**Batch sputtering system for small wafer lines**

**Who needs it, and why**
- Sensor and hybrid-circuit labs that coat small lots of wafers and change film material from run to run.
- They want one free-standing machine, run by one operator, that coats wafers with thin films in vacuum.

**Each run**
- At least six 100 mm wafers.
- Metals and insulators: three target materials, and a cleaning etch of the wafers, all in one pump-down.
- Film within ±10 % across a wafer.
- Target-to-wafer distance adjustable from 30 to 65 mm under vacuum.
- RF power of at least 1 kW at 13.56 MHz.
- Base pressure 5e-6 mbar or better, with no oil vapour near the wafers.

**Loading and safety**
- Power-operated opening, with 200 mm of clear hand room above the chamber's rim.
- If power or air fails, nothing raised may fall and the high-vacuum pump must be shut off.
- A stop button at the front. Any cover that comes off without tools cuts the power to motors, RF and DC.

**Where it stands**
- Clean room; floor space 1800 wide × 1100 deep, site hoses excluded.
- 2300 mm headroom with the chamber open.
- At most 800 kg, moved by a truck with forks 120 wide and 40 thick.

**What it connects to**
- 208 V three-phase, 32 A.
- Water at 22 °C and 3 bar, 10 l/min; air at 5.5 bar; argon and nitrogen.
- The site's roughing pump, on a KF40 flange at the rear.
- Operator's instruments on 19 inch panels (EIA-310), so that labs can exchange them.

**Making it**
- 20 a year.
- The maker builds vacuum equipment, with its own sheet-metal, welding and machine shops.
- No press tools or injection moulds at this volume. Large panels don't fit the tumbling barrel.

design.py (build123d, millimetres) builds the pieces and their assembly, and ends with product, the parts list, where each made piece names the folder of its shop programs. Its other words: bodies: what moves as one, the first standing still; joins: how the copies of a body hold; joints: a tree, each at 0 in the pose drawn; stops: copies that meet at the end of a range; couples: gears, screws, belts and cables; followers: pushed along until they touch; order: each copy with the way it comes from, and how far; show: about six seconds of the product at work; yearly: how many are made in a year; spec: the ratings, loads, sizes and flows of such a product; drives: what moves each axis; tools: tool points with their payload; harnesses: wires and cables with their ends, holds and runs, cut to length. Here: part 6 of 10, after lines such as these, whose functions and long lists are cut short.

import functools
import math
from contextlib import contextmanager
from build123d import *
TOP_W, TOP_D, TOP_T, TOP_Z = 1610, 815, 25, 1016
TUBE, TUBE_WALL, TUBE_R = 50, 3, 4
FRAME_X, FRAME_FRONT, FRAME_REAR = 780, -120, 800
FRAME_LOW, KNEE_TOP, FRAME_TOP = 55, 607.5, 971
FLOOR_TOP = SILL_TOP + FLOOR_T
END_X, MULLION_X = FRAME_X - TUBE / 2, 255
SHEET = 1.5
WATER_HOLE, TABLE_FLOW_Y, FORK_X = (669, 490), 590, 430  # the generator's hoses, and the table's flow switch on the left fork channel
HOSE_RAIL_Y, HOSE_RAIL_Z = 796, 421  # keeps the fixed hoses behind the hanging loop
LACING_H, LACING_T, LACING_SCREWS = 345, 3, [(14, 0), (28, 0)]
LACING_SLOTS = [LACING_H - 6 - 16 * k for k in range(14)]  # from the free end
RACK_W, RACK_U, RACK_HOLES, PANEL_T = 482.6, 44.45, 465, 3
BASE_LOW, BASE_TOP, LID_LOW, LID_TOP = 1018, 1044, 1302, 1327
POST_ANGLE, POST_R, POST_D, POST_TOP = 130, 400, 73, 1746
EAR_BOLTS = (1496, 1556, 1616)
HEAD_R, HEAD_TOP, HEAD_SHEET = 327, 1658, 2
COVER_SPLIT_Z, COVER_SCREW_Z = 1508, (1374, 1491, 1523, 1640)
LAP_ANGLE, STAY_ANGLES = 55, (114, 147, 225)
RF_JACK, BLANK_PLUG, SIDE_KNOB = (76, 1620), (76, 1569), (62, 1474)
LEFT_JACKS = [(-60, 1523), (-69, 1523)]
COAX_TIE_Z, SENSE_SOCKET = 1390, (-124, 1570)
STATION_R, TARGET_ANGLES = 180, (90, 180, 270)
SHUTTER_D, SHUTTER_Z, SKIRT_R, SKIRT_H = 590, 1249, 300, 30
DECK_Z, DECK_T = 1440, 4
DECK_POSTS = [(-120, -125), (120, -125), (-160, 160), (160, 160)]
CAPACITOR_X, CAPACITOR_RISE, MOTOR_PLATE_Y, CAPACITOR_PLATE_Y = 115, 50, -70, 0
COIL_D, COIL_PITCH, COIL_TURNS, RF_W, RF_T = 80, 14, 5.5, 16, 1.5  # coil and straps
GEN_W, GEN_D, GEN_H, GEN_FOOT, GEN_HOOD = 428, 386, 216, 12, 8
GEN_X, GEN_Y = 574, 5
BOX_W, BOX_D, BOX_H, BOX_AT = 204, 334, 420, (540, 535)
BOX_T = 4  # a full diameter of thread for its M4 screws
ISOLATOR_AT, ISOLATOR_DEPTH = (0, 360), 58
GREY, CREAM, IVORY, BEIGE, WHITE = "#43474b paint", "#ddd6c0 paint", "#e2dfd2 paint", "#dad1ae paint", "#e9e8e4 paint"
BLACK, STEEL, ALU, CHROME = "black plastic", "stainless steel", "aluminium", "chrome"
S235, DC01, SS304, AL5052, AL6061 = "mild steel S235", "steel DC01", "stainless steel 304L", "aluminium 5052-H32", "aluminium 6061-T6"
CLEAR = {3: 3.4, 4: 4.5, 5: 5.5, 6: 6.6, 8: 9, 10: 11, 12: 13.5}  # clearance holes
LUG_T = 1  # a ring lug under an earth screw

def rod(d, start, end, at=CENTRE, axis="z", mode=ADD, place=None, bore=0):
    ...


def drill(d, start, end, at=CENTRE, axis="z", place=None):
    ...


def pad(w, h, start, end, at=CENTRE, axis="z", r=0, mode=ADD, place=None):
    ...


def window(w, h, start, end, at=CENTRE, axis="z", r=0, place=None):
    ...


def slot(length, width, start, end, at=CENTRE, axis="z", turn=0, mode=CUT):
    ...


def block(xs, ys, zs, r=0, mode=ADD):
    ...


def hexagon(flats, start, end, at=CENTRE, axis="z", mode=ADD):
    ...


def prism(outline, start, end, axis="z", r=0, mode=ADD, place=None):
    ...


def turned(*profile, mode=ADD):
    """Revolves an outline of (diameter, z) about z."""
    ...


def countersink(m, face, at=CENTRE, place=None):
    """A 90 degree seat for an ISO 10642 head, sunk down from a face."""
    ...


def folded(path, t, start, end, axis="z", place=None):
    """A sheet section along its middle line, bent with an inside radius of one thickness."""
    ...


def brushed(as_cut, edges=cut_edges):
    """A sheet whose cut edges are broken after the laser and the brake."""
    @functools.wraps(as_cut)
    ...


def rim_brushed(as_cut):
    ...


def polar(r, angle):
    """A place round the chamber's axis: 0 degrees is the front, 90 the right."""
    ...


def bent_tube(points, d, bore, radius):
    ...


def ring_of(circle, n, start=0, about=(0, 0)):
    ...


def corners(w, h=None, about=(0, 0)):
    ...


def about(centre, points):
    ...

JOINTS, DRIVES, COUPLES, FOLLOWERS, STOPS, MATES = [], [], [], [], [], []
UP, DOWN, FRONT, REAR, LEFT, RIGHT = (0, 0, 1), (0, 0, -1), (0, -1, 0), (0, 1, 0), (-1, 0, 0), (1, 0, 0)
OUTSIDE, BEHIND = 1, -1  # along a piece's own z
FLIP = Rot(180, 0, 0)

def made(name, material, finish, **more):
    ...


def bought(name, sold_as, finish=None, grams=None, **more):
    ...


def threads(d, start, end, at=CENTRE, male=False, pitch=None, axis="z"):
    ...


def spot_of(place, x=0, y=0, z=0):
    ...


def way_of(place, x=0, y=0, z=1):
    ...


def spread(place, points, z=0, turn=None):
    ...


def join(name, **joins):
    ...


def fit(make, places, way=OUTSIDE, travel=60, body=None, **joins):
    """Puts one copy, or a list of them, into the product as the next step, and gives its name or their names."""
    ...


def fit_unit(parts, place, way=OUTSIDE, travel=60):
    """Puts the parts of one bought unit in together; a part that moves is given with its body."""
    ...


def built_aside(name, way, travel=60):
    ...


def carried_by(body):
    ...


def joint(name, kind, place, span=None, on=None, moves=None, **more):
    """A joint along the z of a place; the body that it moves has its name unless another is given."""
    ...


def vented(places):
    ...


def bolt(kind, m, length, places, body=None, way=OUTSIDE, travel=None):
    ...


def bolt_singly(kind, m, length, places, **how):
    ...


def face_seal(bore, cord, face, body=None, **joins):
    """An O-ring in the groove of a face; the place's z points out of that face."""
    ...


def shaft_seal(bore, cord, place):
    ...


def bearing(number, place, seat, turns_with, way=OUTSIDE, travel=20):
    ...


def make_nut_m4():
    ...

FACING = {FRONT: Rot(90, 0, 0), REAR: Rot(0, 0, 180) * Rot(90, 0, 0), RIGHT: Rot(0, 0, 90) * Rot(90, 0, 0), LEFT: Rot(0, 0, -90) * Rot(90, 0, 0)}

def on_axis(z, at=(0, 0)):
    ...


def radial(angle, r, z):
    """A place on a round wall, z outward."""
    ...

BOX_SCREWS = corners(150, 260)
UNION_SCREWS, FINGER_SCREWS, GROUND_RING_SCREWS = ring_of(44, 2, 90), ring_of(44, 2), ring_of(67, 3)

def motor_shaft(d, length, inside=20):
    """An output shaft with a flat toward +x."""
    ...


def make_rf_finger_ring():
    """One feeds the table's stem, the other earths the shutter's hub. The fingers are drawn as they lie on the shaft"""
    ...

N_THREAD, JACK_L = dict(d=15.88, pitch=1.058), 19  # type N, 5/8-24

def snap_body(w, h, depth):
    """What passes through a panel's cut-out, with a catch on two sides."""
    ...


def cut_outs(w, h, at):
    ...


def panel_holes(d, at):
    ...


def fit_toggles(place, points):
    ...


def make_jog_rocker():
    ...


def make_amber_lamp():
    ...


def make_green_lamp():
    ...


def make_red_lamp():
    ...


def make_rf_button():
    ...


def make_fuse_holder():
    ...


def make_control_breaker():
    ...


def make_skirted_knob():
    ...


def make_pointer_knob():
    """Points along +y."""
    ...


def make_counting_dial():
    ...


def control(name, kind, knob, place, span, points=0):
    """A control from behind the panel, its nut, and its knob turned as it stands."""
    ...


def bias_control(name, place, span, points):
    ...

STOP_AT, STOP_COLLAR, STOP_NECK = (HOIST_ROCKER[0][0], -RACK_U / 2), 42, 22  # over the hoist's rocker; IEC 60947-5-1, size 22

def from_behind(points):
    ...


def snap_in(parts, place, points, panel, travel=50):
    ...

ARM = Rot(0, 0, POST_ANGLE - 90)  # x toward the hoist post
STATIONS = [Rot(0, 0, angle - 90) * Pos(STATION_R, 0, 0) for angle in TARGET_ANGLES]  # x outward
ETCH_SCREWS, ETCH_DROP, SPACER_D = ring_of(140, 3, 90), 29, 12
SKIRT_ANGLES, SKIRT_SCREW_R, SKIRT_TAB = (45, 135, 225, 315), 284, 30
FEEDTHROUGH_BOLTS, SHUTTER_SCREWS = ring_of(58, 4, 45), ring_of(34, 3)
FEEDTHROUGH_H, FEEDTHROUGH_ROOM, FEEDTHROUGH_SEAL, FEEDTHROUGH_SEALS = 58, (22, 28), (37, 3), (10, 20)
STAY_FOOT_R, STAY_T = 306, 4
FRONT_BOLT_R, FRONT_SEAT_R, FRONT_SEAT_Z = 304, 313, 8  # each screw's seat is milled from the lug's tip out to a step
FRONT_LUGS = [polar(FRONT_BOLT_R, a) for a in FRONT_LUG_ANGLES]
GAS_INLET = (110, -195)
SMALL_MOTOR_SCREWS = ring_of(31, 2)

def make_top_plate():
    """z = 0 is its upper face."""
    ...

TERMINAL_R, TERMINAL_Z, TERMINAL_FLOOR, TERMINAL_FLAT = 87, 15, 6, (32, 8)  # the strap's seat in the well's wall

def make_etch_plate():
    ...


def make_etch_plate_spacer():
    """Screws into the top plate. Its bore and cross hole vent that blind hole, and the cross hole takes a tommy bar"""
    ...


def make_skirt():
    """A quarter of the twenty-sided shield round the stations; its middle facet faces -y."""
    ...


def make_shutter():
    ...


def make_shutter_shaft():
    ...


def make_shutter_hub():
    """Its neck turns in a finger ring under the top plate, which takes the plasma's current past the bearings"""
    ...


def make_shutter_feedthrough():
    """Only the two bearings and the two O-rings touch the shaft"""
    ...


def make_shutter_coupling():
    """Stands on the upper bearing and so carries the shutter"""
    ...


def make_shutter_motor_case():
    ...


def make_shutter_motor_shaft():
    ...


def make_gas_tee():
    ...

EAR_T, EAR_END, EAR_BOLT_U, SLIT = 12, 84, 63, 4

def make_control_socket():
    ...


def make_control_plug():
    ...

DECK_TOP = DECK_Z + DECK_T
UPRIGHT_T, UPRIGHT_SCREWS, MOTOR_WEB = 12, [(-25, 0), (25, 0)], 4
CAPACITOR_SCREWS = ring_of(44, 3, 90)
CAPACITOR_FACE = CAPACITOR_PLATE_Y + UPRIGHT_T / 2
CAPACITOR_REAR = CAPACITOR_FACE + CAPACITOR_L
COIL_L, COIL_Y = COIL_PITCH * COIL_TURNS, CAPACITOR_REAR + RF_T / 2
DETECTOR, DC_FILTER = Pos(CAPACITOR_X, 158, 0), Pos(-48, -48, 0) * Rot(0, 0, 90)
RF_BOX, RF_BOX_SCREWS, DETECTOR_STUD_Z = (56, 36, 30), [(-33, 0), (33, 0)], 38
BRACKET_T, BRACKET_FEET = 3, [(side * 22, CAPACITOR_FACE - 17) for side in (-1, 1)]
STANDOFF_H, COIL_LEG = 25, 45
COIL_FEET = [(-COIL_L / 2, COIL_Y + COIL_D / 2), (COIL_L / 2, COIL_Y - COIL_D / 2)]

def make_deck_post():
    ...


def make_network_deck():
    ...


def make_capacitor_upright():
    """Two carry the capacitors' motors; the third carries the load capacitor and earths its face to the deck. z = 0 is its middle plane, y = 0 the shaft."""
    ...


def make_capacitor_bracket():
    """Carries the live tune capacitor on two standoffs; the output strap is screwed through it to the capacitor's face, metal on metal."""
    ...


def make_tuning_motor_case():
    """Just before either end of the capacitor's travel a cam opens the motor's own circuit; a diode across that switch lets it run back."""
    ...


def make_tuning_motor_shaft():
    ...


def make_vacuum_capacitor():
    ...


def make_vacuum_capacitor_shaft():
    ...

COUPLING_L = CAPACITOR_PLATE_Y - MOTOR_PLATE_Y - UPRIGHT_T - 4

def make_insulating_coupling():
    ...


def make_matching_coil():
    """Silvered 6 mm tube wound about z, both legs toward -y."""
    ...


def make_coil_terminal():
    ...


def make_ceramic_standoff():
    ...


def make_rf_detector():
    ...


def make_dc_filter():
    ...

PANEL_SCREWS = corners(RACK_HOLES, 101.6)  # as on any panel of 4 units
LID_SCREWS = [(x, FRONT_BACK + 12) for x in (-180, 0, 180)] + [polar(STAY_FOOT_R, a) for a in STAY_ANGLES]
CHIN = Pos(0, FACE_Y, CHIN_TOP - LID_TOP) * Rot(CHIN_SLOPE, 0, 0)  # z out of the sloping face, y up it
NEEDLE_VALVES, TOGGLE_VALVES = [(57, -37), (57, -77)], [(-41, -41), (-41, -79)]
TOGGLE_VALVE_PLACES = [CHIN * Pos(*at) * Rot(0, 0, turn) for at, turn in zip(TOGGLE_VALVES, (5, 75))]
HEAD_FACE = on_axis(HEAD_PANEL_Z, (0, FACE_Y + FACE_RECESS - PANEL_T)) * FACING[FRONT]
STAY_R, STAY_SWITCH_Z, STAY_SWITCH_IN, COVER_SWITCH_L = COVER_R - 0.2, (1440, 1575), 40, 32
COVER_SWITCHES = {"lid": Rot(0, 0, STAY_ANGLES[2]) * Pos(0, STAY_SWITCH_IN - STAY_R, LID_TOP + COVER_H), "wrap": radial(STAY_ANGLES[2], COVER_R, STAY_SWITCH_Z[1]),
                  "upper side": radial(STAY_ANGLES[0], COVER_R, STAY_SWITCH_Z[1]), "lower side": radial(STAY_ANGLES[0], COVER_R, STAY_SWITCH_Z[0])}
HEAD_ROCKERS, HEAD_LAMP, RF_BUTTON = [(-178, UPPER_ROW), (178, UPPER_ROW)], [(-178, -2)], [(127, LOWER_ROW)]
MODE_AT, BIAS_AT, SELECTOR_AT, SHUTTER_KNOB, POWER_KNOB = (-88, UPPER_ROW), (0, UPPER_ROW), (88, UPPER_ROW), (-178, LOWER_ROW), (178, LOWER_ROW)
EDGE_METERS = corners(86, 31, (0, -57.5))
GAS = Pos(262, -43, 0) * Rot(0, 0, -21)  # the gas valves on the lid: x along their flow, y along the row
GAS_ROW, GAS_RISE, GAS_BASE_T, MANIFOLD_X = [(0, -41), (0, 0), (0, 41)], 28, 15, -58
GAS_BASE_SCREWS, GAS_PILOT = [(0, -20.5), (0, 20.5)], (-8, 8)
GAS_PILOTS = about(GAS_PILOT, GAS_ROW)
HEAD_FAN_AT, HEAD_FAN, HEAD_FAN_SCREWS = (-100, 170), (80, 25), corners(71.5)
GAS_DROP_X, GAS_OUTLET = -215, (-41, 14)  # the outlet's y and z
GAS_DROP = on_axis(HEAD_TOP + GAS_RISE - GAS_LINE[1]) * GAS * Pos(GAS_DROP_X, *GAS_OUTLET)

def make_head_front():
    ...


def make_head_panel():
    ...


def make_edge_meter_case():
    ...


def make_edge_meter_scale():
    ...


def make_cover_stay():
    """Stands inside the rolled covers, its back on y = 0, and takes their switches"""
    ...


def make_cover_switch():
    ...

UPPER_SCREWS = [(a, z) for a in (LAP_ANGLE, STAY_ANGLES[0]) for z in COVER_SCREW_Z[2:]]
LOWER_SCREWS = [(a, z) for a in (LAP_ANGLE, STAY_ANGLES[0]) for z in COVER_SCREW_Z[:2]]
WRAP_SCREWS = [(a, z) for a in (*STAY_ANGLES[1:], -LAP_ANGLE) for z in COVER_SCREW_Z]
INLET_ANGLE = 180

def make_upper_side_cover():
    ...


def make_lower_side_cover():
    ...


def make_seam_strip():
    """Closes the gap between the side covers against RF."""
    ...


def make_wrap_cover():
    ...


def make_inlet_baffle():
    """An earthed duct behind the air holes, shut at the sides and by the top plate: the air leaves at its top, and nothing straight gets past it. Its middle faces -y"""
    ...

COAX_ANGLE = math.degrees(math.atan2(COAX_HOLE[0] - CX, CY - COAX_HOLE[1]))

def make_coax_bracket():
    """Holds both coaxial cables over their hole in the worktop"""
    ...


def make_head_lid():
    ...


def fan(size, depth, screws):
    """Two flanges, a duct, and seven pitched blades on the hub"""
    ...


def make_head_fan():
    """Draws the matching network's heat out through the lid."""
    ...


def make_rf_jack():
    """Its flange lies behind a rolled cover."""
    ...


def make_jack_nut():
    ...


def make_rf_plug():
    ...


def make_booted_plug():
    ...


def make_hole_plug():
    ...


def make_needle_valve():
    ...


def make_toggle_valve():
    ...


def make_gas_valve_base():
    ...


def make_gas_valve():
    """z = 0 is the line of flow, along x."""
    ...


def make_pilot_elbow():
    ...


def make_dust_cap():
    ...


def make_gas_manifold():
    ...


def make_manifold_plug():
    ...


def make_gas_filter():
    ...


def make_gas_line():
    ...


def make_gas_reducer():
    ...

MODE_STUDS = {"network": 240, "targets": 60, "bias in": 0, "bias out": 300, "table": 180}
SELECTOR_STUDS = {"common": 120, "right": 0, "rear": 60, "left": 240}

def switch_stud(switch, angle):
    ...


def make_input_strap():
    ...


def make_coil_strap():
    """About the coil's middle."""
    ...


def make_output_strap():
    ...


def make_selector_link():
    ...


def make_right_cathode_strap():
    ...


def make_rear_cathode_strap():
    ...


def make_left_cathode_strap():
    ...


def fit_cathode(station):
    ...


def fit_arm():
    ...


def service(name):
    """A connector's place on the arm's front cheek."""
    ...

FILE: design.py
def fit_shutter():
    top, under = on_axis(LID_TOP), on_axis(LID_LOW)
    etch = on_axis(LID_LOW - ETCH_DROP, polar(STATION_R, 0))
    fit(make_etch_plate_spacer, spread(etch, ETCH_SCREWS), DOWN)
    fit(make_etch_plate, etch * Pos(0, 0, -3), DOWN)
    vented(spread(etch, ETCH_SCREWS, -3, FLIP))
    fit(make_skirt, [under * Rot(0, 0, angle) * Pos(0, -SKIRT_R, 0) for angle in SKIRT_ANGLES], DOWN)
    vented(spread(under, [polar(SKIRT_SCREW_R, a) for a in SKIRT_ANGLES], -SHEET, FLIP))
    with built_aside("shutter feedthrough", UP):
        housing = fit(make_shutter_feedthrough, top)
        for z in FEEDTHROUGH_SEALS:
            shaft_seal(12, 2.5, top * Pos(0, 0, z))
        face_seal(*FEEDTHROUGH_SEAL, top * FLIP)
        rings = [bearing(6001, top * Pos(0, 0, FEEDTHROUGH_H - z), housing, "shutter") for z in (16, 8)]
    bolt("Hex", 6, 16, spread(top, FEEDTHROUGH_BOLTS, 8))
    fit(make_rf_finger_ring, under * FLIP)
    vented(spread(under * FLIP, FINGER_SCREWS, 4))
    with carried_by("shutter"):
        with built_aside("shutter shaft", DOWN, 160):
            fit(make_shutter_hub, on_axis(SHUTTER_Z + SHEET), DOWN, weld=fit(make_shutter_shaft, on_axis(SHUTTER_Z + SHEET), press=rings))
        fit(make_shutter_coupling, top * Pos(0, 0, FEEDTHROUGH_H))
        bolt("Set", 4, 8, top * radial(90, 5.5 + 8, FEEDTHROUGH_H + 11))
        fit(make_shutter, on_axis(SHUTTER_Z), DOWN)
        bolt("Pan", 4, 8, spread(on_axis(SHUTTER_Z), SHUTTER_SCREWS, 0, FLIP))
    joint("shutter", "hinge", top)


def fit_network():
    deck = on_axis(DECK_TOP)
    fit(make_deck_post, spread(on_axis(LID_TOP), DECK_POSTS))
    with built_aside("matching network", UP):
        fit(make_network_deck, on_axis(DECK_Z))
        fit_tie_mounts("deck side", "deck middle", "deck left")
        motor = fit_unit([make_shutter_motor_case, (make_shutter_motor_shaft, "shutter")], deck * FLIP, UP)
        bolt("Pan", 3, 8, spread(deck, SMALL_MOTOR_SCREWS, -DECK_T, FLIP))
        DRIVES.append({"joint": "shutter", "by": motor, "rated": 3, "peak": 4.5, "speed": 30})
        for name, x, earthed in (("load capacitor", CAPACITOR_X, True), ("tune capacitor", -CAPACITOR_X, False)):
            forward = lambda y: deck * Pos(x, y, CAPACITOR_RISE) * FACING[FRONT]
            middle, foot = forward((MOTOR_PLATE_Y + CAPACITOR_PLATE_Y) / 2), deck * Pos(x, 0, 0)
            if earthed:
                fit(make_capacitor_upright, forward(CAPACITOR_PLATE_Y), UP)
                bolt("Cap", 5, 16, spread(deck, about((x, CAPACITOR_PLATE_Y), UPRIGHT_SCREWS), -DECK_T, FLIP))
            else:
                fit(make_ceramic_standoff, spread(foot, BRACKET_FEET))
                bolt("Pan", 5, 12, spread(foot, BRACKET_FEET, -DECK_T, FLIP))
                fit(make_capacitor_bracket, foot)
                bolt("Pan", 5, 12, spread(foot, BRACKET_FEET, STANDOFF_H + BRACKET_T))
            fit_unit([make_vacuum_capacitor, (make_vacuum_capacitor_shaft, name)], forward(CAPACITOR_FACE), REAR)
            if earthed:
                bolt("Pan", 4, 20, spread(forward(CAPACITOR_FACE), CAPACITOR_SCREWS, UPRIGHT_T))
            else:
                fit(make_output_strap, deck, FRONT)
                bolt("Pan", 4, 12, [forward(CAPACITOR_FACE) * Pos(*at, BRACKET_T + strap) for at, strap in zip(CAPACITOR_SCREWS, (RF_T, 0, 0))])
            fit(make_insulating_coupling, middle, body=name)
            fit(make_capacitor_upright, forward(MOTOR_PLATE_Y), FRONT, 100)
            bolt("Cap", 5, 16, spread(deck, about((x, MOTOR_PLATE_Y), UPRIGHT_SCREWS), -DECK_T, FLIP))
            motor = fit_unit([make_tuning_motor_case, (make_tuning_motor_shaft, name)], forward(MOTOR_PLATE_Y - UPRIGHT_T / 2) * FLIP, FRONT)
            for u, v in SMALL_MOTOR_SCREWS:
                bolt("Pan", 3, 8, forward(MOTOR_PLATE_Y) * Pos(u, v, UPRIGHT_T / 2 - MOTOR_WEB) * FLIP, way=[(0, 17, 0), (3 * u, 0, 0), (0, 0, 150)])
            bolt_singly("Set", 4, 8, [middle * radial(90, 2.5 + 8, side * (COUPLING_L / 2 - 6)) for side in (-1, 1)], body=name, way=[(12, 0, 0), (0, 0, 150)])
            joint(name, "hinge", middle, (-1800, 1800))
            DRIVES.append({"joint": name, "by": motor, "rated": 0.6, "peak": 1.2, "speed": 360})
        fit(make_ceramic_standoff, spread(deck, COIL_FEET))
        bolt("Pan", 5, 12, spread(deck, COIL_FEET, -DECK_T, FLIP))
        fit(make_rf_detector, deck * DETECTOR)
        fit(make_dc_filter, deck * DC_FILTER)
        bolt("Pan", 4, 8, spread(deck * DETECTOR, RF_BOX_SCREWS, 2) + spread(deck * DC_FILTER, RF_BOX_SCREWS, 2))
        fit(make_coil_strap, [deck * Pos(0, COIL_Y, 0) * Rot(0, 0, turn) for turn in (0, 180)])
        fit(make_input_strap, deck)
        fit(make_nut_m4, deck * DETECTOR * Pos(0, 0, DETECTOR_STUD_Z + RF_T))
        bolt("Hex", 6, 16, [deck * Pos(side * CAPACITOR_X, CAPACITOR_REAR + straps * RF_T, CAPACITOR_RISE) * FACING[REAR] for side, straps in ((-1, 1), (1, 2))])
        terminals = fit(make_coil_terminal, spread(deck, COIL_FEET, STANDOFF_H + RF_T))
        fit(make_matching_coil, deck * Pos(-COIL_L / 2, COIL_Y, STANDOFF_H + RF_T + 7.2 + COIL_LEG) * FACING[RIGHT], UP, solder=terminals)
    bolt_singly("Hex", 6, 16, spread(deck, DECK_POSTS))
    bolt("Set", 4, 8, on_axis(LID_TOP) * radial(90, 2.5 + 8, FEEDTHROUGH_H + 44), "shutter")
    for make in (make_left_cathode_strap, make_right_cathode_strap, make_rear_cathode_strap):
        fit(make, deck)
    for station in STATIONS:
        bolt("Cap", 5, 16, on_axis(LID_TOP) * station * Pos(TERMINAL_R - RF_T, 0, TERMINAL_Z) * FACING[LEFT], way=[tuple(way_of(station, -24, 0, 0)), tuple(way_of(station, 0, RF_W, 0)), (0, 0, 70)])


def on_cover(angle, z):
    return on_axis(0) * radial(angle, HEAD_R, z)


def fit_jack(place, plug):
    MATES.append([fit(make_rf_jack, place, BEHIND, 25), "N jack", spot_of(place, z=JACK_L), way_of(place)])
    fit(make_jack_nut, place, travel=25)
    return fit(plug, place, travel=15)


def fit_head_covers():
    top, face, deck = on_axis(LID_TOP), HEAD_FACE, on_axis(DECK_TOP)
    with built_aside("head front", FRONT, 250):
        fit(make_head_front, top)
        fit(make_needle_valve, spread(top * CHIN, NEEDLE_VALVES))
        fit(make_toggle_valve, [top * place for place in TOGGLE_VALVE_PLACES])
        with built_aside("head panel", FRONT, 140):
            panel = fit(make_head_panel, face)
            fit(make_jog_rocker, spread(face, HEAD_ROCKERS), snap=panel)
            fit(make_amber_lamp, spread(face, HEAD_LAMP), snap=panel)
            fit(make_rf_button, spread(face, RF_BUTTON), snap=panel)
            snap_in([make_edge_meter_case, make_edge_meter_scale], face, EDGE_METERS, panel, 60)
            control("mode selector", "RF switch", make_pointer_knob, face * Pos(*MODE_AT), (-206, 0), 103)
            control("target selector", "RF switch", make_pointer_knob, face * Pos(*SELECTOR_AT), (-144, 144), -36)
            bias_control("bias dial", face * Pos(*BIAS_AT), (-180, 0), -25)
            control("shutter knob", "switch", make_skirted_knob, face * Pos(*SHUTTER_KNOB), (-270, 0))  # a detent and a line to the motor for each station
            control("RF power knob", "pot", make_skirted_knob, face * Pos(*POWER_KNOB), (-300, 0))
        bolt("Pan", 5, 12, spread(face, PANEL_SCREWS))
    bolt("Hex", 6, 16, spread(top, FRONT_LUGS, FRONT_SEAT_Z), way=[(0, 0, 20), (0, 60, 0), (0, 0, 45), (0, 80, 0)])
    fit(make_selector_link, deck, REAR, 12)
    for switch, studs in ((MODE_AT, MODE_STUDS), (SELECTOR_AT, SELECTOR_STUDS)):
        fit(make_nut_m4, [deck * Pos(switch_stud(switch, angle)) * FACING[REAR] * Pos(0, 0, RF_T / 2 if angle in studs.values() else -RF_T / 2) for angle in range(0, 360, 60)], travel=20)
    fit(make_cover_stay, [top * Rot(0, 0, a) * Pos(0, -STAY_R, 0) for a in STAY_ANGLES])
    for angle in STAY_ANGLES:
        bolt("Hex", 6, 16, top * Pos(*polar(STAY_FOOT_R, angle), STAY_T), way=[(0, 0, 70), (*polar(-30, angle), 0)])
    for place in COVER_SWITCHES.values():
        fit(make_cover_switch, on_axis(0) * place, [tuple(way_of(place, z=-6)), tuple(way_of(place, -50, 0, 0))])
    with built_aside("wrap cover", UP, 350):
        cover = fit(make_wrap_cover, top)
        fit(make_coax_bracket, on_axis(COAX_TIE_Z) * Rot(0, 0, COAX_ANGLE) * Pos(0, -HEAD_R, 0), LEFT, weld=cover)  # spot welds
        fit(make_inlet_baffle, top * Rot(0, 0, INLET_ANGLE), FRONT, weld=cover)  # spot welds
        for jack in LEFT_JACKS:
            fit_jack(on_cover(*jack), make_booted_plug)
        fit(make_control_socket, on_cover(*SENSE_SOCKET), travel=20)
        fit(make_socket_nut, on_cover(*SENSE_SOCKET) * Pos(0, 0, -HEAD_SHEET - 0.35) * FLIP, travel=20)  # its corners bear on the curved sheet
    with built_aside("lower side cover", way_of(radial(65, 0, 0)), 120):
        cover = fit(make_lower_side_cover, top)
        fit(make_seam_strip, on_axis(COVER_SPLIT_Z), weld=cover)  # spot welds
        control("supply selector", "switch", make_pointer_knob, on_cover(*SIDE_KNOB), (-90, 0), 115)
    with built_aside("upper side cover", way_of(radial(65, 0, 0)), 120):
        cover = fit(make_upper_side_cover, top)
        fit_jack(on_cover(*RF_JACK), make_rf_plug)
        fit(make_hole_plug, on_cover(*BLANK_PLUG), snap=cover)
    bolt("Pan", 4, 8, [on_cover(*at) for at in WRAP_SCREWS + LOWER_SCREWS + UPPER_SCREWS])
    lid = on_axis(HEAD_TOP)
    flow = lid * GAS * Pos(0, 0, GAS_RISE)
    with built_aside("head lid", UP):
        fit(make_head_lid, lid * Pos(0, 0, -HEAD_SHEET))
        with built_aside("gas valves", UP):
            manifold = fit(make_gas_manifold, flow * Pos(MANIFOLD_X, 0, 0))
            valves = fit(make_gas_valve, spread(flow, GAS_ROW), way_of(flow, 1, 0, 0), weld=manifold)  # orbital welds
            strainer = fit(make_gas_filter, flow * Pos(MANIFOLD_X - 11, *GAS_OUTLET) * FACING[LEFT], weld=manifold)
            drop = fit(make_gas_line, flow * Pos(GAS_DROP_X, *GAS_OUTLET), way_of(flow, -1, 0, 0), weld=strainer)
            fit(make_manifold_plug, [flow * Pos(MANIFOLD_X, 56, 0) * FACING[REAR], flow * Pos(MANIFOLD_X, -56, 0) * FACING[FRONT], flow * Pos(MANIFOLD_X, GAS_OUTLET[0], 34)], weld=manifold)
            fit(make_gas_valve_base, lid * GAS, DOWN)
            bolt("Cap", 5, 16, spread(lid * GAS, GAS_ROW, 6, FLIP))
            fit(make_dust_cap, flow * Pos(40, 0, 0) * FACING[RIGHT], press=valves[1])
        bolt("Pan", 4, 12, spread(lid * GAS, GAS_BASE_SCREWS, -HEAD_SHEET, FLIP))
        fit(make_gas_reducer, GAS_DROP, DOWN, crimp=drop)  # its nut swages a ferrule onto the tube
        fit(make_pilot_elbow, spread(lid * GAS, GAS_PILOTS, 0, FLIP))
        fit(make_head_fan, lid * Pos(*HEAD_FAN_AT, -HEAD_SHEET) * FLIP)
        bolt("Pan", 4, 8, spread(lid, about(HEAD_FAN_AT, HEAD_FAN_SCREWS)))
    bolt("Pan", 4, 8, spread(lid, LID_SCREWS))


def fit_head():
    with carried_by("head"):
        with built_aside("head", UP, 520):
            fit(make_top_plate, on_axis(LID_TOP))
            for station in STATIONS:
                fit_cathode(station)
            fit(make_gas_tee, on_axis(LID_TOP, GAS_INLET))
            fit_shutter()
            clamp = fit_arm()
            fit_network()
        bolt("Hex", 10, 30, [on_axis(z) * ARM * Pos(POST_R + EAR_BOLT_U, -SLIT / 2 - EAR_T, 0) * FACING[FRONT] for z in EAR_BOLTS])
        join(clamp, clamp="Hoist post-1")
        fit_head_covers()
        fit(make_control_plug, service("control"), press="Control socket-1")  # pushed on and locked by its coupling ring


# ================================================================ RF generator: x from its middle, y from its hood's edge, z from its underside
GENERATOR = Pos(GEN_X, GEN_Y, TOP_Z + GEN_FOOT)
GEN_INSIDE, GEN_FLOOR_T, GEN_POST = GEN_W - 2 * SHEET, 5, 20
GEN_PANEL_H = GEN_H - SHEET
GEN_POST_X = (GEN_INSIDE - GEN_POST) / 2
GEN_POST_Y = (GEN_HOOD + PANEL_T + GEN_POST / 2, GEN_D - GEN_HOOD - PANEL_T - GEN_POST / 2)
GEN_POSTS = [(side * GEN_POST_X, y) for side in (-1, 1) for y in GEN_POST_Y]
GEN_FACE_Z, GEN_SIDE_Z = (16, 107, 197), (32, 118, 204)
GEN_VENTS = [(y, 86 + 9.5 * k) for y, slots in ((82, 8), (326, 11)) for k in range(slots)]
GEN_SILL_SCREWS = [(62 * k, 55) for k in (1, 2, 3)]
GEN_HOOD_SCREWS = [(y, z) for y in GEN_POST_Y for z in GEN_SIDE_Z] + GEN_SILL_SCREWS
GEN_BACK_SCREWS = [(side * GEN_POST_X, z) for side in (-1, 1) for z in GEN_FACE_Z]
GEN_FACE_SCREWS, GEN_BLOCK = GEN_BACK_SCREWS + [(0, GEN_FACE_Z[0])], [(0, GEN_POST_Y[0])]
GEN_FEET = corners(310, 300, (0, GEN_D / 2))
GEN_BREAKERS, GEN_FUSES = [(-169, 148), (-147, 148)], [(-168, 118), (-148, 118)]
WATTMETER_AT, GEN_TOGGLES, GEN_DIAL = [(-55, 131)], [(-55, 62), (41, 121)], (99, 123)
GEN_LAMPS = [(177, 153 - 15.3 * k) for k in range(4)]
HANDLE_Y, HANDLE_Z = 175, 124
HANDLE_SCREWS = [(x, 6) for x in (-30, 0, 30)]
AMPLIFIER_AT, AMPLIFIER_SCREWS = (95, 200), corners(166, 200)
TRANSFORMER_AT, TRANSFORMER_SCREWS = (-110, 240), corners(130, 100)
FAN_AT, FAN_SCREWS, GEN_JACK, GEN_INLET = (-95, 120), corners(105), (150, 45), [(60, 45)]  # seen from behind
COOLING_PORTS, COOLING_END = [(-12, 15), (12, 15)], GEN_D + 12 - AMPLIFIER_AT[1]  # the amplifier's water tubes, out through the back
GEN_REMOTE, GEN_EARTH = (-30, 42), (-20, 342)


@made("Generator floor", "aluminium 3003-H14", ALU)
def make_generator_floor():
    """Its sides are folded up between the posts; by them it hangs in the hood when the generator is carried."""
    t, half, edge, ear = GEN_FLOOR_T, GEN_INSIDE / 2, GEN_HOOD + PANEL_T, 38
    with BuildPart() as p:
        block((2 * t - half, half - 2 * t), (edge, GEN_D - edge), (0, t))
        for ys in ((edge, ear), (GEN_D - ear, GEN_D - edge)):
            block((-half, half), ys, (0, t))
        folded([(t / 2 - half, 65), (t / 2 - half, t / 2), (half - t / 2, t / 2), (half - t / 2, 65)], t, ear + t, GEN_D - ear - t, "y")
        window(6 * t, t, 0, t, corners(2 * half, GEN_D - 2 * ear - t, (0, GEN_D / 2)))  # bend reliefs
        drill(4, -GEN_W, GEN_W, GEN_SILL_SCREWS, "x")
        drill(CLEAR[4], 0, GEN_FLOOR_T, GEN_POSTS + GEN_BLOCK)
        drill(5, 0, GEN_FLOOR_T, GEN_FEET + about(AMPLIFIER_AT, AMPLIFIER_SCREWS) + about(TRANSFORMER_AT, TRANSFORMER_SCREWS) + [GEN_EARTH])
    return p.part


@made("Generator post", AL6061, ALU)
def make_generator_post():
    with BuildPart() as p:
        pad(GEN_POST, GEN_POST, GEN_FLOOR_T, GEN_H - 4)
        drill(4, GEN_FLOOR_T, 13)
        drill(3, -GEN_POST, GEN_POST, [(0, z) for z in GEN_FACE_Z], "y")
        drill(4, -GEN_POST, GEN_POST, [(0, z) for z in GEN_SIDE_Z], "x")
    return p.part

@made("Generator block", AL6061, ALU)
def make_generator_block():
    with BuildPart() as p:
        pad(GEN_POST, GEN_POST, GEN_FLOOR_T, 24)
        drill(4, GEN_FLOOR_T, 13)
        drill(3, -GEN_POST, GEN_POST, [(0, GEN_FACE_Z[0])], "y")
    return p.part


def generator_panel(screws):
    pad(GEN_INSIDE - 0.4, GEN_PANEL_H - 0.4, -PANEL_T, 0, [(0, GEN_PANEL_H / 2)], r=2)
    panel_holes(CLEAR[3], screws)
    countersink(3, 0, screws)


@made("Generator front", AL5052, "#a9aa9c paint")
@rim_brushed
def make_generator_front():
    with BuildPart() as p:
        generator_panel(GEN_FACE_SCREWS)
        cut_outs(18, 18, GEN_BREAKERS)
        cut_outs(126, 66, WATTMETER_AT)
        panel_holes(13.2, GEN_FUSES)
        panel_holes(6.2, GEN_TOGGLES)
        panel_holes(10.2, [GEN_DIAL])
        panel_holes(8.2, GEN_LAMPS)
        panel_holes(3, [(x, 80) for x, _ in GEN_FUSES])
    return p.part


@made("Generator back", AL5052, "#a9aa9c paint")
@rim_brushed
def make_generator_back():
    with BuildPart() as p:
        generator_panel(GEN_BACK_SCREWS)
        panel_holes(CLEAR[4], about(FAN_AT, FAN_SCREWS))
        slot(84, 6, -PANEL_T, 0, about(FAN_AT, [(0, 10 * k) for k in range(-4, 5)]))
        panel_holes(16.2, [GEN_JACK])
        panel_holes(20.3, [GEN_REMOTE])
        panel_holes(17, from_behind(about((AMPLIFIER_AT[0], GEN_FLOOR_T), COOLING_PORTS)))
        cut_outs(32, 24, GEN_INLET)
    return p.part


@made("Generator hood", AL5052, "#8fa1aa paint")
@brushed
def make_generator_hood():
    x, z = (GEN_W - SHEET) / 2, GEN_H - SHEET / 2
    with BuildPart() as p:
        folded([(-x, 0), (-x, z), (x, z), (x, 0)], SHEET, 0, GEN_D, "y")
        drill(CLEAR[4], -GEN_W, GEN_W, GEN_HOOD_SCREWS + about((HANDLE_Y, HANDLE_Z), HANDLE_SCREWS), "x")
        slot(48, 4, -GEN_W, GEN_W, GEN_VENTS, "x")
    return p.part


@bought("Generator foot", "rubber foot 25 x 12 with M5 stud", "black rubber", 12, threads=threads(5, 0, 6, male=True))
def make_generator_foot():
    with BuildPart() as p:
        turned((0, -GEN_FOOT), (21, -GEN_FOOT), (25, 0), (5, 0), (5, 6), (0, 6))
    return p.part


HANDLE = "folding chest handle 120 with rubber grip"
HANDLE_PIVOT = (-8, 7)  # y, z


@bought("Handle plate", HANDLE, "blackened steel", 90)
def make_handle_plate():
    with BuildPart() as p:
        pad(120, 34, 0, 2, r=6)
        pad(14, 12, -42, 42, [(HANDLE_PIVOT[0], 7.5)], "x", r=3)
        drill(7.2, -42, 42, [HANDLE_PIVOT], "x")
        drill(CLEAR[4], 0, 2, HANDLE_SCREWS)
    return p.part


@bought("Handle bail", HANDLE, "black rubber", 110)
def make_handle_bail():
    (y, z), low, out = HANDLE_PIVOT, -80, 18
    with BuildPart() as p:
        bent_tube([(-20, y, z), (-54, y, z), (-54, low, out), (54, low, out), (54, y, z), (20, y, z)], 7, 0, 9)
        rod(13, -44, 44, [(low, out)], "x")
    return p.part


WATTMETER = "moving-coil panel meter 135 x 75, 0-1400 W, snap-in"


@bought("Wattmeter case", WATTMETER, BLACK, 180)
def make_wattmeter_case():
    with BuildPart() as p:
        snap_body(126, 66, 35)
        pad(135, 75, 0, 8, r=2)
        window(121, 53, 2, 8, [(0, 6)])
        rod(6, 8, 9, [(0, -29)])  # zero screw
        prism([(-14, -21), (-13, -21), (-47, 14), (-48, 14)], 3.2, 4)  # needle at rest
    return p.part


@bought("Wattmeter dial", WATTMETER, "#dcdcd6 plastic", 10)
def make_wattmeter_dial():
    with BuildPart() as p:
        pad(121, 53, 2, 3, [(0, 6)])
        for k in range(-7, 8):
            window(0.7, 4 if k % 2 == 0 else 7, 2.6, 3, [(0, 140)], place=Pos(0, -120, 0) * Rot(0, 0, 3 * k))
    return p.part


@bought("RF amplifier", "water-cooled RF power amplifier module 13.56 MHz 1250 W, with oscillator, rectifier and directional coupler", ALU, 6500)
def make_rf_amplifier():
    """Its 770 W of loss warm 4 l/min by 3 K; the fan is left with the transformer's 100 W"""
    with BuildPart() as p:
        pad(180, 230, 0, 4)
        pad(150, 230, 4, 90)
        rod(10, 115, COOLING_END, COOLING_PORTS, "y")
        rod(16, COOLING_END - 26, COOLING_END, COOLING_PORTS, "y")  # push-in fittings for 10 mm hose
        drill(7, -100, COOLING_END, COOLING_PORTS, "y")
        drill(7, *(x for x, _ in COOLING_PORTS), [(-95, COOLING_PORTS[0][1])], "x")
        drill(CLEAR[5], 0, 4, AMPLIFIER_SCREWS)
    return p.part


@bought("Generator transformer", "mains transformer 208 V to 42 V, 2.2 kVA", "#3a3a3c paint", 13000)
def make_generator_transformer():
    with BuildPart() as p:
        pad(150, 120, 0, 4)
        pad(150, 70, 4, 135)
        pad(96, 80, -62, 62, [(0, 70)], "y", r=14)
        drill(CLEAR[5], 0, 4, TRANSFORMER_SCREWS)
    return p.part


@bought("Generator fan", "fan 120 x 38, 208 V 18 W", BLACK, 520, threads=threads(4, 0, 6, FAN_SCREWS))
def make_generator_fan():
    return fan(120, 38, FAN_SCREWS)


@bought("Mains inlet", "IEC C20 inlet, 250 V 16 A, snap-in", BLACK, 20)
def make_mains_inlet():
    with BuildPart() as p:
        snap_body(32, 24, 26)
        pad(37, 29, 0, 2.5, r=2)
        window(29, 21, -18, 2.5, r=3)
        pad(5, 2, -18, 0, [(0, 4), (-6.5, -4), (6.5, -4)])
    return p.part


GEN_FRONT, GEN_REAR = GENERATOR * Pos(0, GEN_HOOD, 0) * FACING[FRONT], GENERATOR * Pos(0, GEN_D - GEN_HOOD, 0) * FACING[REAR]


def fit_generator():
    front = GEN_FRONT
    with built_aside("generator", UP):
        fit(make_generator_floor, GENERATOR)
        fit(make_generator_post, spread(GENERATOR, GEN_POSTS))
        fit(make_generator_block, spread(GENERATOR, GEN_BLOCK))
        bolt("Pan", 4, 12, spread(GENERATOR, GEN_POSTS + GEN_BLOCK, 0, FLIP))
        feet = fit(make_generator_foot, spread(GENERATOR, GEN_FEET), DOWN)
        for make, at, screws in ((make_rf_amplifier, AMPLIFIER_AT, AMPLIFIER_SCREWS), (make_generator_transformer, TRANSFORMER_AT, TRANSFORMER_SCREWS)):
            fit(make, GENERATOR * Pos(*at, GEN_FLOOR_T), travel=220)
            bolt("Pan", 5, 12, spread(GENERATOR, about(at, screws), GEN_FLOOR_T + 4))
        bolt("Pan", 5, 12, GENERATOR * Pos(*GEN_EARTH, GEN_FLOOR_T + LUG_T))
        fit_tie_mounts("generator rear", "generator middle", "generator front")
        with built_aside("generator front", FRONT):
            panel = fit(make_generator_front, front)
            fit(make_control_breaker, spread(front, GEN_BREAKERS), snap=panel)
            fit(make_fuse_holder, spread(front, GEN_FUSES), snap=panel)
            snap_in([make_wattmeter_case, make_wattmeter_dial], front, WATTMETER_AT, panel)
            fit_toggles(front, GEN_TOGGLES)
            for make, at in zip((make_green_lamp, make_green_lamp, make_amber_lamp, make_red_lamp), GEN_LAMPS):
                fit(make, front * Pos(*at), snap=panel)
            control("generator dial", "ten-turn pot", make_counting_dial, front * Pos(*GEN_DIAL), (-3600, 0), -60)
        with built_aside("generator back", REAR):
            panel = fit(make_generator_back, GEN_REAR)
            fit(make_generator_fan, GEN_REAR * Pos(*FAN_AT, -PANEL_T) * FLIP)
            bolt("Pan", 4, 8, spread(GEN_REAR, about(FAN_AT, FAN_SCREWS)))
            fit(make_mains_inlet, spread(GEN_REAR, GEN_INLET), snap=panel)
            fit(make_control_socket, GEN_REAR * Pos(*GEN_REMOTE))
            fit(make_socket_nut, GEN_REAR * Pos(*GEN_REMOTE, -PANEL_T) * FLIP)
            jack = GEN_REAR * Pos(*GEN_JACK, 2.2 - PANEL_T)
            fit(make_rf_jack, jack, BEHIND, 25)
            fit(make_jack_nut, GEN_REAR * Pos(*GEN_JACK), travel=25)
            fit(make_rf_plug, jack, travel=15)
        bolt("Flat", 3, 10, spread(front, GEN_FACE_SCREWS) + spread(GEN_REAR, GEN_BACK_SCREWS))
        sides = {"left": GENERATOR * Pos(-GEN_W / 2, HANDLE_Y, 0) * FACING[LEFT], "right": GENERATOR * Pos(GEN_W / 2, HANDLE_Y, 0) * FACING[RIGHT]}
        with built_aside("generator hood", UP, 230):
            fit(make_generator_hood, GENERATOR)
            for name, side in sides.items():
                place = side * Pos(0, HANDLE_Z, 0)
                fit_unit([make_handle_plate, (make_handle_bail, name + " handle")], place)
                bolt("Pan", 4, 8, spread(place, HANDLE_SCREWS, 2))
                fit(make_nut_m4, spread(place, HANDLE_SCREWS, -SHEET, FLIP), travel=10)
                joint(name + " handle", "hinge", place * Pos(0, *HANDLE_PIVOT) * Rot(0, -90, 0), (0, 80), holds_by="hand")
        bolt("Pan", 4, 8, [GENERATOR * Pos(side * GEN_W / 2, y, z) * FACING[way] for side, way in ((-1, LEFT), (1, RIGHT)) for y, z in GEN_HOOD_SCREWS])
    for foot in feet:
        join(foot, rests="Worktop-1")


# ================================================================ services in the console
SERVICE_PLATE = Pos(MULLION_X, FRAME_REAR - TUBE, 640) * FACING[FRONT]  # welded to the front of the rear post; x runs right, z forward
SERVICE_T = 5
AIR_SET_AT, AIR_SET_SCREWS = (-150, -10), [(-23, 22), (23, 22)]
PILOTS_AT, PILOT_SCREWS = (-150, 130), [(-52, 0), (52, 0)]
FLOW_SWITCH_AT, FLOW_SWITCH_SCREWS, FLOW_PORT = (-150, -160), [(0, -38), (0, 38)], 48
TABLE_FLOW = Pos(-FORK_X, TABLE_FLOW_Y, FRAME_LOW) * Rot(0, 0, 90)
BOX = Pos(*BOX_AT, FLOOR_TOP)
BOX_REAR = BOX * Pos(0, BOX_D / 2, 0) * FACING[REAR]
BOX_LID_SCREWS = corners(BOX_D - 40, BOX_H - 80, (0, BOX_H / 2))
BOX_SOCKETS = [(x, z) for x in (-40, 40) for z in (150, 215, 280)] + [(40, 345)]
ISOLATOR_REACH = FRAME_REAR + SHEET - BOX_AT[1] - BOX_D / 2
ISOLATOR_FACE = BOX_REAR * Pos(*ISOLATOR_AT, ISOLATOR_REACH)
LACING_AT, BOX_BOND, FRAME_EARTH = (56, 10), (-95, 35), (-45, 140)
HOSE_RAIL = Pos(MULLION_X - TUBE / 2, HOSE_RAIL_Y, HOSE_RAIL_Z) * FACING[LEFT]
DIN_Z, DIN_SCREWS = (130, 300), [(-78, 0), (78, 0)]
BOX_WALL = BOX * Pos(BOX_T - BOX_W / 2, 0, 0) * FACING[RIGHT]  # inside the left wall
SIDE_RAIL_AT, BOX_GLAND, BOX_EARTH, EARTH_BAR_AT, EARTH_BAR_SCREWS = (40, 240), (120, 52), (-70, 50), (10, 90), [(-44, 0), (44, 0)]
DIN_RAILS = [*(BOX * Pos(0, BOX_T - BOX_D / 2, z) * FACING[REAR] for z in DIN_Z), BOX_WALL * Pos(*SIDE_RAIL_AT)]
CORD_D = 16


@made("Service plate", S235, GREY)
def make_service_plate():
    with BuildPart() as p:
        block((-220, 20), (-210, 160), (0, SERVICE_T), r=5)
        drill(5, 0, SERVICE_T, about(AIR_SET_AT, AIR_SET_SCREWS) + about(PILOTS_AT, PILOT_SCREWS) + about(FLOW_SWITCH_AT, FLOW_SWITCH_SCREWS) + [FRAME_EARTH])
    return p.part


AIR_SET_AXIS, AIR_SET_PITCH = 18, 46
AIR_SWITCH, AIR_SWITCH_H = SERVICE_PLATE * Pos(*AIR_SET_AT, -AIR_SET_AXIS) * Rot(-90, 0, 0), 50
AIR_SET_BOWLS = [(side * AIR_SET_PITCH, AIR_SET_AXIS) for side in (-1, 1)]


@bought("Air set", "miniature air filter, regulator with gauge and lubricator, 6 mm hose, 8 bar, with an air-pressure switch 24 V 1 A that makes above 4.5 bar", "brass", 605,
        threads=threads(24, -22, -14, AIR_SET_BOWLS, pitch=1, axis="y"))
def make_air_set():
    """When its switch opens, the sequencer cuts RF and DC and lets every valve shut."""
    with BuildPart() as p:
        pad(60, 20, 0, 3, [(0, 20)])
        pad(38, 28, 0, 34, [(k * AIR_SET_PITCH, 0) for k in (-1, 0, 1)], r=3)
        hexagon(17, -AIR_SET_PITCH, AIR_SET_PITCH, [(0, AIR_SET_AXIS)], "x")
        rod(32, -22, -14, AIR_SET_BOWLS, "y", bore=24)
        rod(26, -40, -14, [(0, AIR_SET_AXIS)], "y")  # spring bonnet
        rod(18, 14, 36, AIR_SET_BOWLS[1:], "y")  # sight dome
        rod(42, 34, 48)  # gauge
        drill(36, 46, 48)
        for k in range(11):
            window(0.6, 4, 45.6, 46, [(0, 14)], place=Rot(0, 0, 27 * (k - 5)))
        prism([(-1.5, -4), (1.5, -4), (0, 11)], 46, 47)
        rod(28, -54, -40, [(0, AIR_SET_AXIS)], "y")  # knob
        drill(3, -54, -40, ring_of(29.6, 10, about=(0, AIR_SET_AXIS)), "y")
        drill(4, -65, 65, [(0, AIR_SET_AXIS)], "x")
        pad(23, 23, 14, AIR_SWITCH_H, [(0, AIR_SET_AXIS)], "y", r=3)  # pressure switch
        drill(CLEAR[5], 0, 3, AIR_SET_SCREWS)
    return p.part


@bought("Air set bowl", "clear bowl 28 for a miniature air filter or lubricator, M24 x 1", "clear", 25, material="PC", threads=threads(24, 0, 6, male=True, pitch=1))
def make_air_set_bowl():
    with BuildPart() as p:
        turned((20, 6), (24, 6), (24, 0), (28, 0), (28, -46), (20, -54), (8, -56), (8, -64), (0, -64), (0, -52), (17, -51), (23, -45), (23, -3), (20, -2))
    return p.part


@bought("Pilot valves", "manifold of one 5/2 and six 3/2 solenoid pilot valves with inlet check valve, 24 V 1 W each, 6 and 4 mm hose", ALU, 560)
def make_pilot_valves():
    """At rest the 5/2 valve shuts the main valve; when the supply fails, the cylinder's spring does."""
    with BuildPart() as p:
        pad(120, 40, 0, 16, r=2)
        pad(10, 56, 16, 42, [(12 * k, 8) for k in range(-3, 4)])
        drill(CLEAR[5], 0, 8, PILOT_SCREWS)
        drill(10.5, 8, 16, PILOT_SCREWS)
    return p.part


@bought("Flow switch", "paddle-wheel water flow indicator with switch, 2-20 l/min, 24 V, 10 mm hose", BLACK, 300)
def make_flow_switch():
    """One lies at the end of each circuit: the cathodes' and generator's, and the table's."""
    with BuildPart() as p:
        pad(24, 92, 0, 16, r=3)
        rod(60, 0, 40)
        rod(15, -FLOW_PORT, FLOW_PORT, [(0, 20)], "x")
        drill(7, -FLOW_PORT, FLOW_PORT, [(0, 20)], "x")
        drill(CLEAR[5], 0, 8, FLOW_SWITCH_SCREWS)
        drill(10.5, 8, 16, FLOW_SWITCH_SCREWS)
    return p.part


BULKHEAD = threads(14, 0, -12, male=True, pitch=1)


@bought("Water inlet", "bulkhead union, G1/4 to 10 mm hose, M14 x 1", STEEL, 70, threads=BULKHEAD)
def make_water_inlet():
    with BuildPart() as p:
        rod(14, -28, 0)
        hexagon(22, 0, 7)
        rod(17, 7, 32)
        drill(8, -28, 32)
    return p.part


@bought("Air inlet", "bulkhead union for 6 mm hose, M14 x 1", STEEL, 50, threads=BULKHEAD)
def make_air_inlet():
    with BuildPart() as p:
        rod(14, -24, 0)
        hexagon(20, 0, 6)
        hexagon(14, 6, 22)
        drill(4, -24, 22)
    return p.part


@bought("Argon inlet", "compression bulkhead reducing union 316L, 6 mm to 3.2 mm tube, M14 x 1", STEEL, 50, threads=BULKHEAD)
def make_argon_inlet():
    with BuildPart() as p:
        rod(14, -14, 0)
        hexagon(11, -24, -14)  # nut of the 3.2 tube
        hexagon(20, 0, 6)
        hexagon(14, 6, 22)
        drill(2.3, -24, 0)
        drill(4, 0, 22)
    return p.part


@bought("Bulkhead nut", "lock nut M14 x 1", STEEL, 6, threads=threads(14, 0, 4, pitch=1))
def make_bulkhead_nut():
    with BuildPart() as p:
        hexagon(19, 0, 4)
        drill(14, 0, 4)
    return p.part


@bought("Helium coupling", "self-sealing helium bulkhead coupling, size 8, M36 x 1.5", "brass", 210, threads=threads(36, 0, -14, male=True, pitch=1.5))
def make_helium_coupling():
    with BuildPart() as p:
        turned((0, -36), (22, -36), (22, -14), (36, -14), (36, 0), (25, 0), (25, 24), (0, 24))
        hexagon(46, 0, 6)
        drill(8, -36, 24)
    return p.part


@bought("Coupling nut", "lock nut M36 x 1.5", "brass", 35, threads=threads(36, 0, 6, pitch=1.5))
def make_coupling_nut():
    with BuildPart() as p:
        hexagon(46, 0, 6)
        drill(36, 0, 6)
    return p.part


@made("Power box", S235, "#c9c9c2 paint")
def make_power_box():
    """Left side, floor and both ends; the sockets are in the rear end, the rails on the front one and the left side."""
    middle = BOX_T / 2
    y, left, right = BOX_D / 2 - middle, middle - BOX_W / 2, BOX_W / 2 - SHEET - middle
    with BuildPart() as p:
        folded([(right, 28 - y), (right, -y), (left, -y), (left, y), (right, y), (right, y - 28)], BOX_T, 11, BOX_H - 4)
        folded([(left, 16), (left, middle), (right - 4, middle)], BOX_T, 9 - y, y - 9, "y")
        drill(CLEAR[6], 0, BOX_T, BOX_SCREWS)
        drill(4, 0, BOX_W, BOX_LID_SCREWS, "x")
        drill(20.3, 0, BOX_D, from_behind(BOX_SOCKETS + [ISOLATOR_AT]), "y")
        drill(4, -BOX_D, 0, [at for z in DIN_Z for at in about((0, z), DIN_SCREWS)], "y")
        drill(4, -BOX_W, 0, about(SIDE_RAIL_AT, DIN_SCREWS) + about(EARTH_BAR_AT, EARTH_BAR_SCREWS), "x")
        drill(CLEAR[4], -BOX_W, 0, [BOX_EARTH, BOX_BOND], "x")
        drill(4, 0, BOX_T, about(LACING_AT, LACING_SCREWS))
        drill(36.5, -BOX_W, 0, [BOX_GLAND], "x")
    return p.part


@made("Power box lid", DC01, "#c9c9c2 paint")
def make_power_box_lid():
    x, z = (BOX_W - SHEET) / 2, BOX_H - SHEET / 2
    with BuildPart() as p:
        folded([(-BOX_W / 2, z), (x, z), (x, 2)], SHEET, -BOX_D / 2, BOX_D / 2, "y")
        drill(CLEAR[4], -BOX_W, BOX_W, BOX_LID_SCREWS, "x")
        slot(120, 4, -BOX_W, BOX_W, [(0, z + 10 * k) for z in (60, 330) for k in range(4)], "x")
    return p.part


@made("Lacing bar", AL5052, ALU)
def make_lacing_bar():
    """One takes the hoses over the utility panel, the other the power box's trunk of wires"""
    middle = LACING_T / 2
    with BuildPart() as p:
        folded([(35, middle), (middle, middle), (middle, LACING_H)], LACING_T, -8, 8, "y")
        drill(CLEAR[4], 0, LACING_T, LACING_SCREWS)
        slot(8, 4, 0, LACING_T, [(0, z) for z in LACING_SLOTS], "x")
    return p.part


@bought("Compressor socket", "M17 panel socket, 8 poles, M20 x 1 thread", "#5c5c48 paint", 30, threads=threads(20, 0, -8, male=True, pitch=1))
def make_compressor_socket():
    """Lets the cryopump's compressor run only while the stop loop is closed."""
    with BuildPart() as p:
        add(make_control_socket())
    return p.part


@bought("Power socket", "M17 power socket, 4 poles, 250 V 20 A, M20 x 1 thread", "#3c3c34 paint", 35, threads=threads(20, 0, -8, male=True, pitch=1))
def make_power_socket():
    with BuildPart() as p:
        turned((0, -18), (20, -18), (20, 0), (30, 0), (30, 3), (24, 3), (24, 14), (21.2, 14), (21.2, 4), (0, 4))
    return p.part


ISOLATOR = "rotary isolator with detents and extension shaft, 3 poles, 32 A, M20 x 1 bush"


@bought("Isolator block", ISOLATOR, "#d8d8d4 plastic", 120, threads=threads(20, -2, 8, male=True, pitch=1))
def make_isolator_block():
    with BuildPart() as p:
        pad(45, 56, -ISOLATOR_DEPTH, -BOX_T, r=2)
        rod(20, -BOX_T, 8)
        drill(8.1, -20, 8)
    return p.part


ISOLATOR_TIP = ISOLATOR_REACH + 18
HANDLE_BAR, HASP_R, HASP_Z, HASP_D, HASP_W, HASP_T = 14, 41, 19.5, 8, 18, 3


@bought("Isolator shaft", ISOLATOR, "zinc steel", 55, threads=threads(4, ISOLATOR_TIP, ISOLATOR_TIP - 10))
def make_isolator_shaft():
    with BuildPart() as p:
        add(motor_shaft(8, ISOLATOR_TIP))
        drill(4, ISOLATOR_TIP - 10, ISOLATOR_TIP)
    return p.part


@bought("Isolator handle", "bar handle with padlock hole and centre screw, push-on 8 with a flat", "#b3261e plastic", 35)
def make_isolator_handle():
    """Upright it is on; a quarter turn lays its bar on the hasp, hole over hole."""
    with BuildPart() as p:
        turned((0, 1), (60, 1), (60, 4), (48, 6), (46, 11), (0, 11))
        block((-HANDLE_BAR / 2, HANDLE_BAR / 2), (-21, HASP_R + HASP_W / 2), (11, 28), r=4)
        drill(HASP_D, -HANDLE_BAR, HANDLE_BAR, [(HASP_R, HASP_Z)], "x")
        drill(8, 1, 18)
        block((3.5, 4.5), (-3, 3), (4.5, 18))
        drill(CLEAR[4], 18, 22)
        drill(8.6, 22, 28)
    return p.part


@made("Isolator hasp", S235, GREY)
def make_isolator_hasp():
    """Welded to the rear cover. A padlock through it and the handle keeps the handle at off and on its shaft. Drawn about that shaft"""
    y = -(HANDLE_BAR + HASP_T) / 2 - 0.5
    with BuildPart() as p:
        folded([(y - 36, HASP_T / 2), (y, HASP_T / 2), (y, HASP_Z + HASP_W / 2)], HASP_T, -HASP_R - HASP_W / 2, HASP_W / 2 - HASP_R, "x")
        drill(HASP_D, y - HASP_T, y + HASP_T, [(-HASP_R, HASP_Z)], "y")
    return p.part


STOP_BUTTON = "emergency stop button 40, latching, twist to release, 24 V 3 A, M22 x 1"
STOP_DEPTH, STOP_STROKE = 42, 4


@bought("Stop button case", STOP_BUTTON, "#e0b820 plastic", 30, threads=threads(STOP_NECK, 0, -12, male=True, pitch=1))
def make_stop_button_case():
    with BuildPart() as p:
        turned((0, -STOP_DEPTH), (20, -STOP_DEPTH), (20, -12), (STOP_NECK, -12), (STOP_NECK, 0), (STOP_COLLAR, 0), (STOP_COLLAR, 6), (30, 7), (28, 14), (12.1, 14), (12.1, -10), (0, -10))
    return p.part


@bought("Stop button", STOP_BUTTON, "#b3261e plastic", 15)
def make_stop_button():
    rim = 14 + STOP_STROKE
    with BuildPart() as p:
        rod(40, rim, rim + 12)
        fillet(p.edges().sort_by(Axis.Z)[-1], 7)
        rod(12, STOP_STROKE - 10, rim)
    return p.part
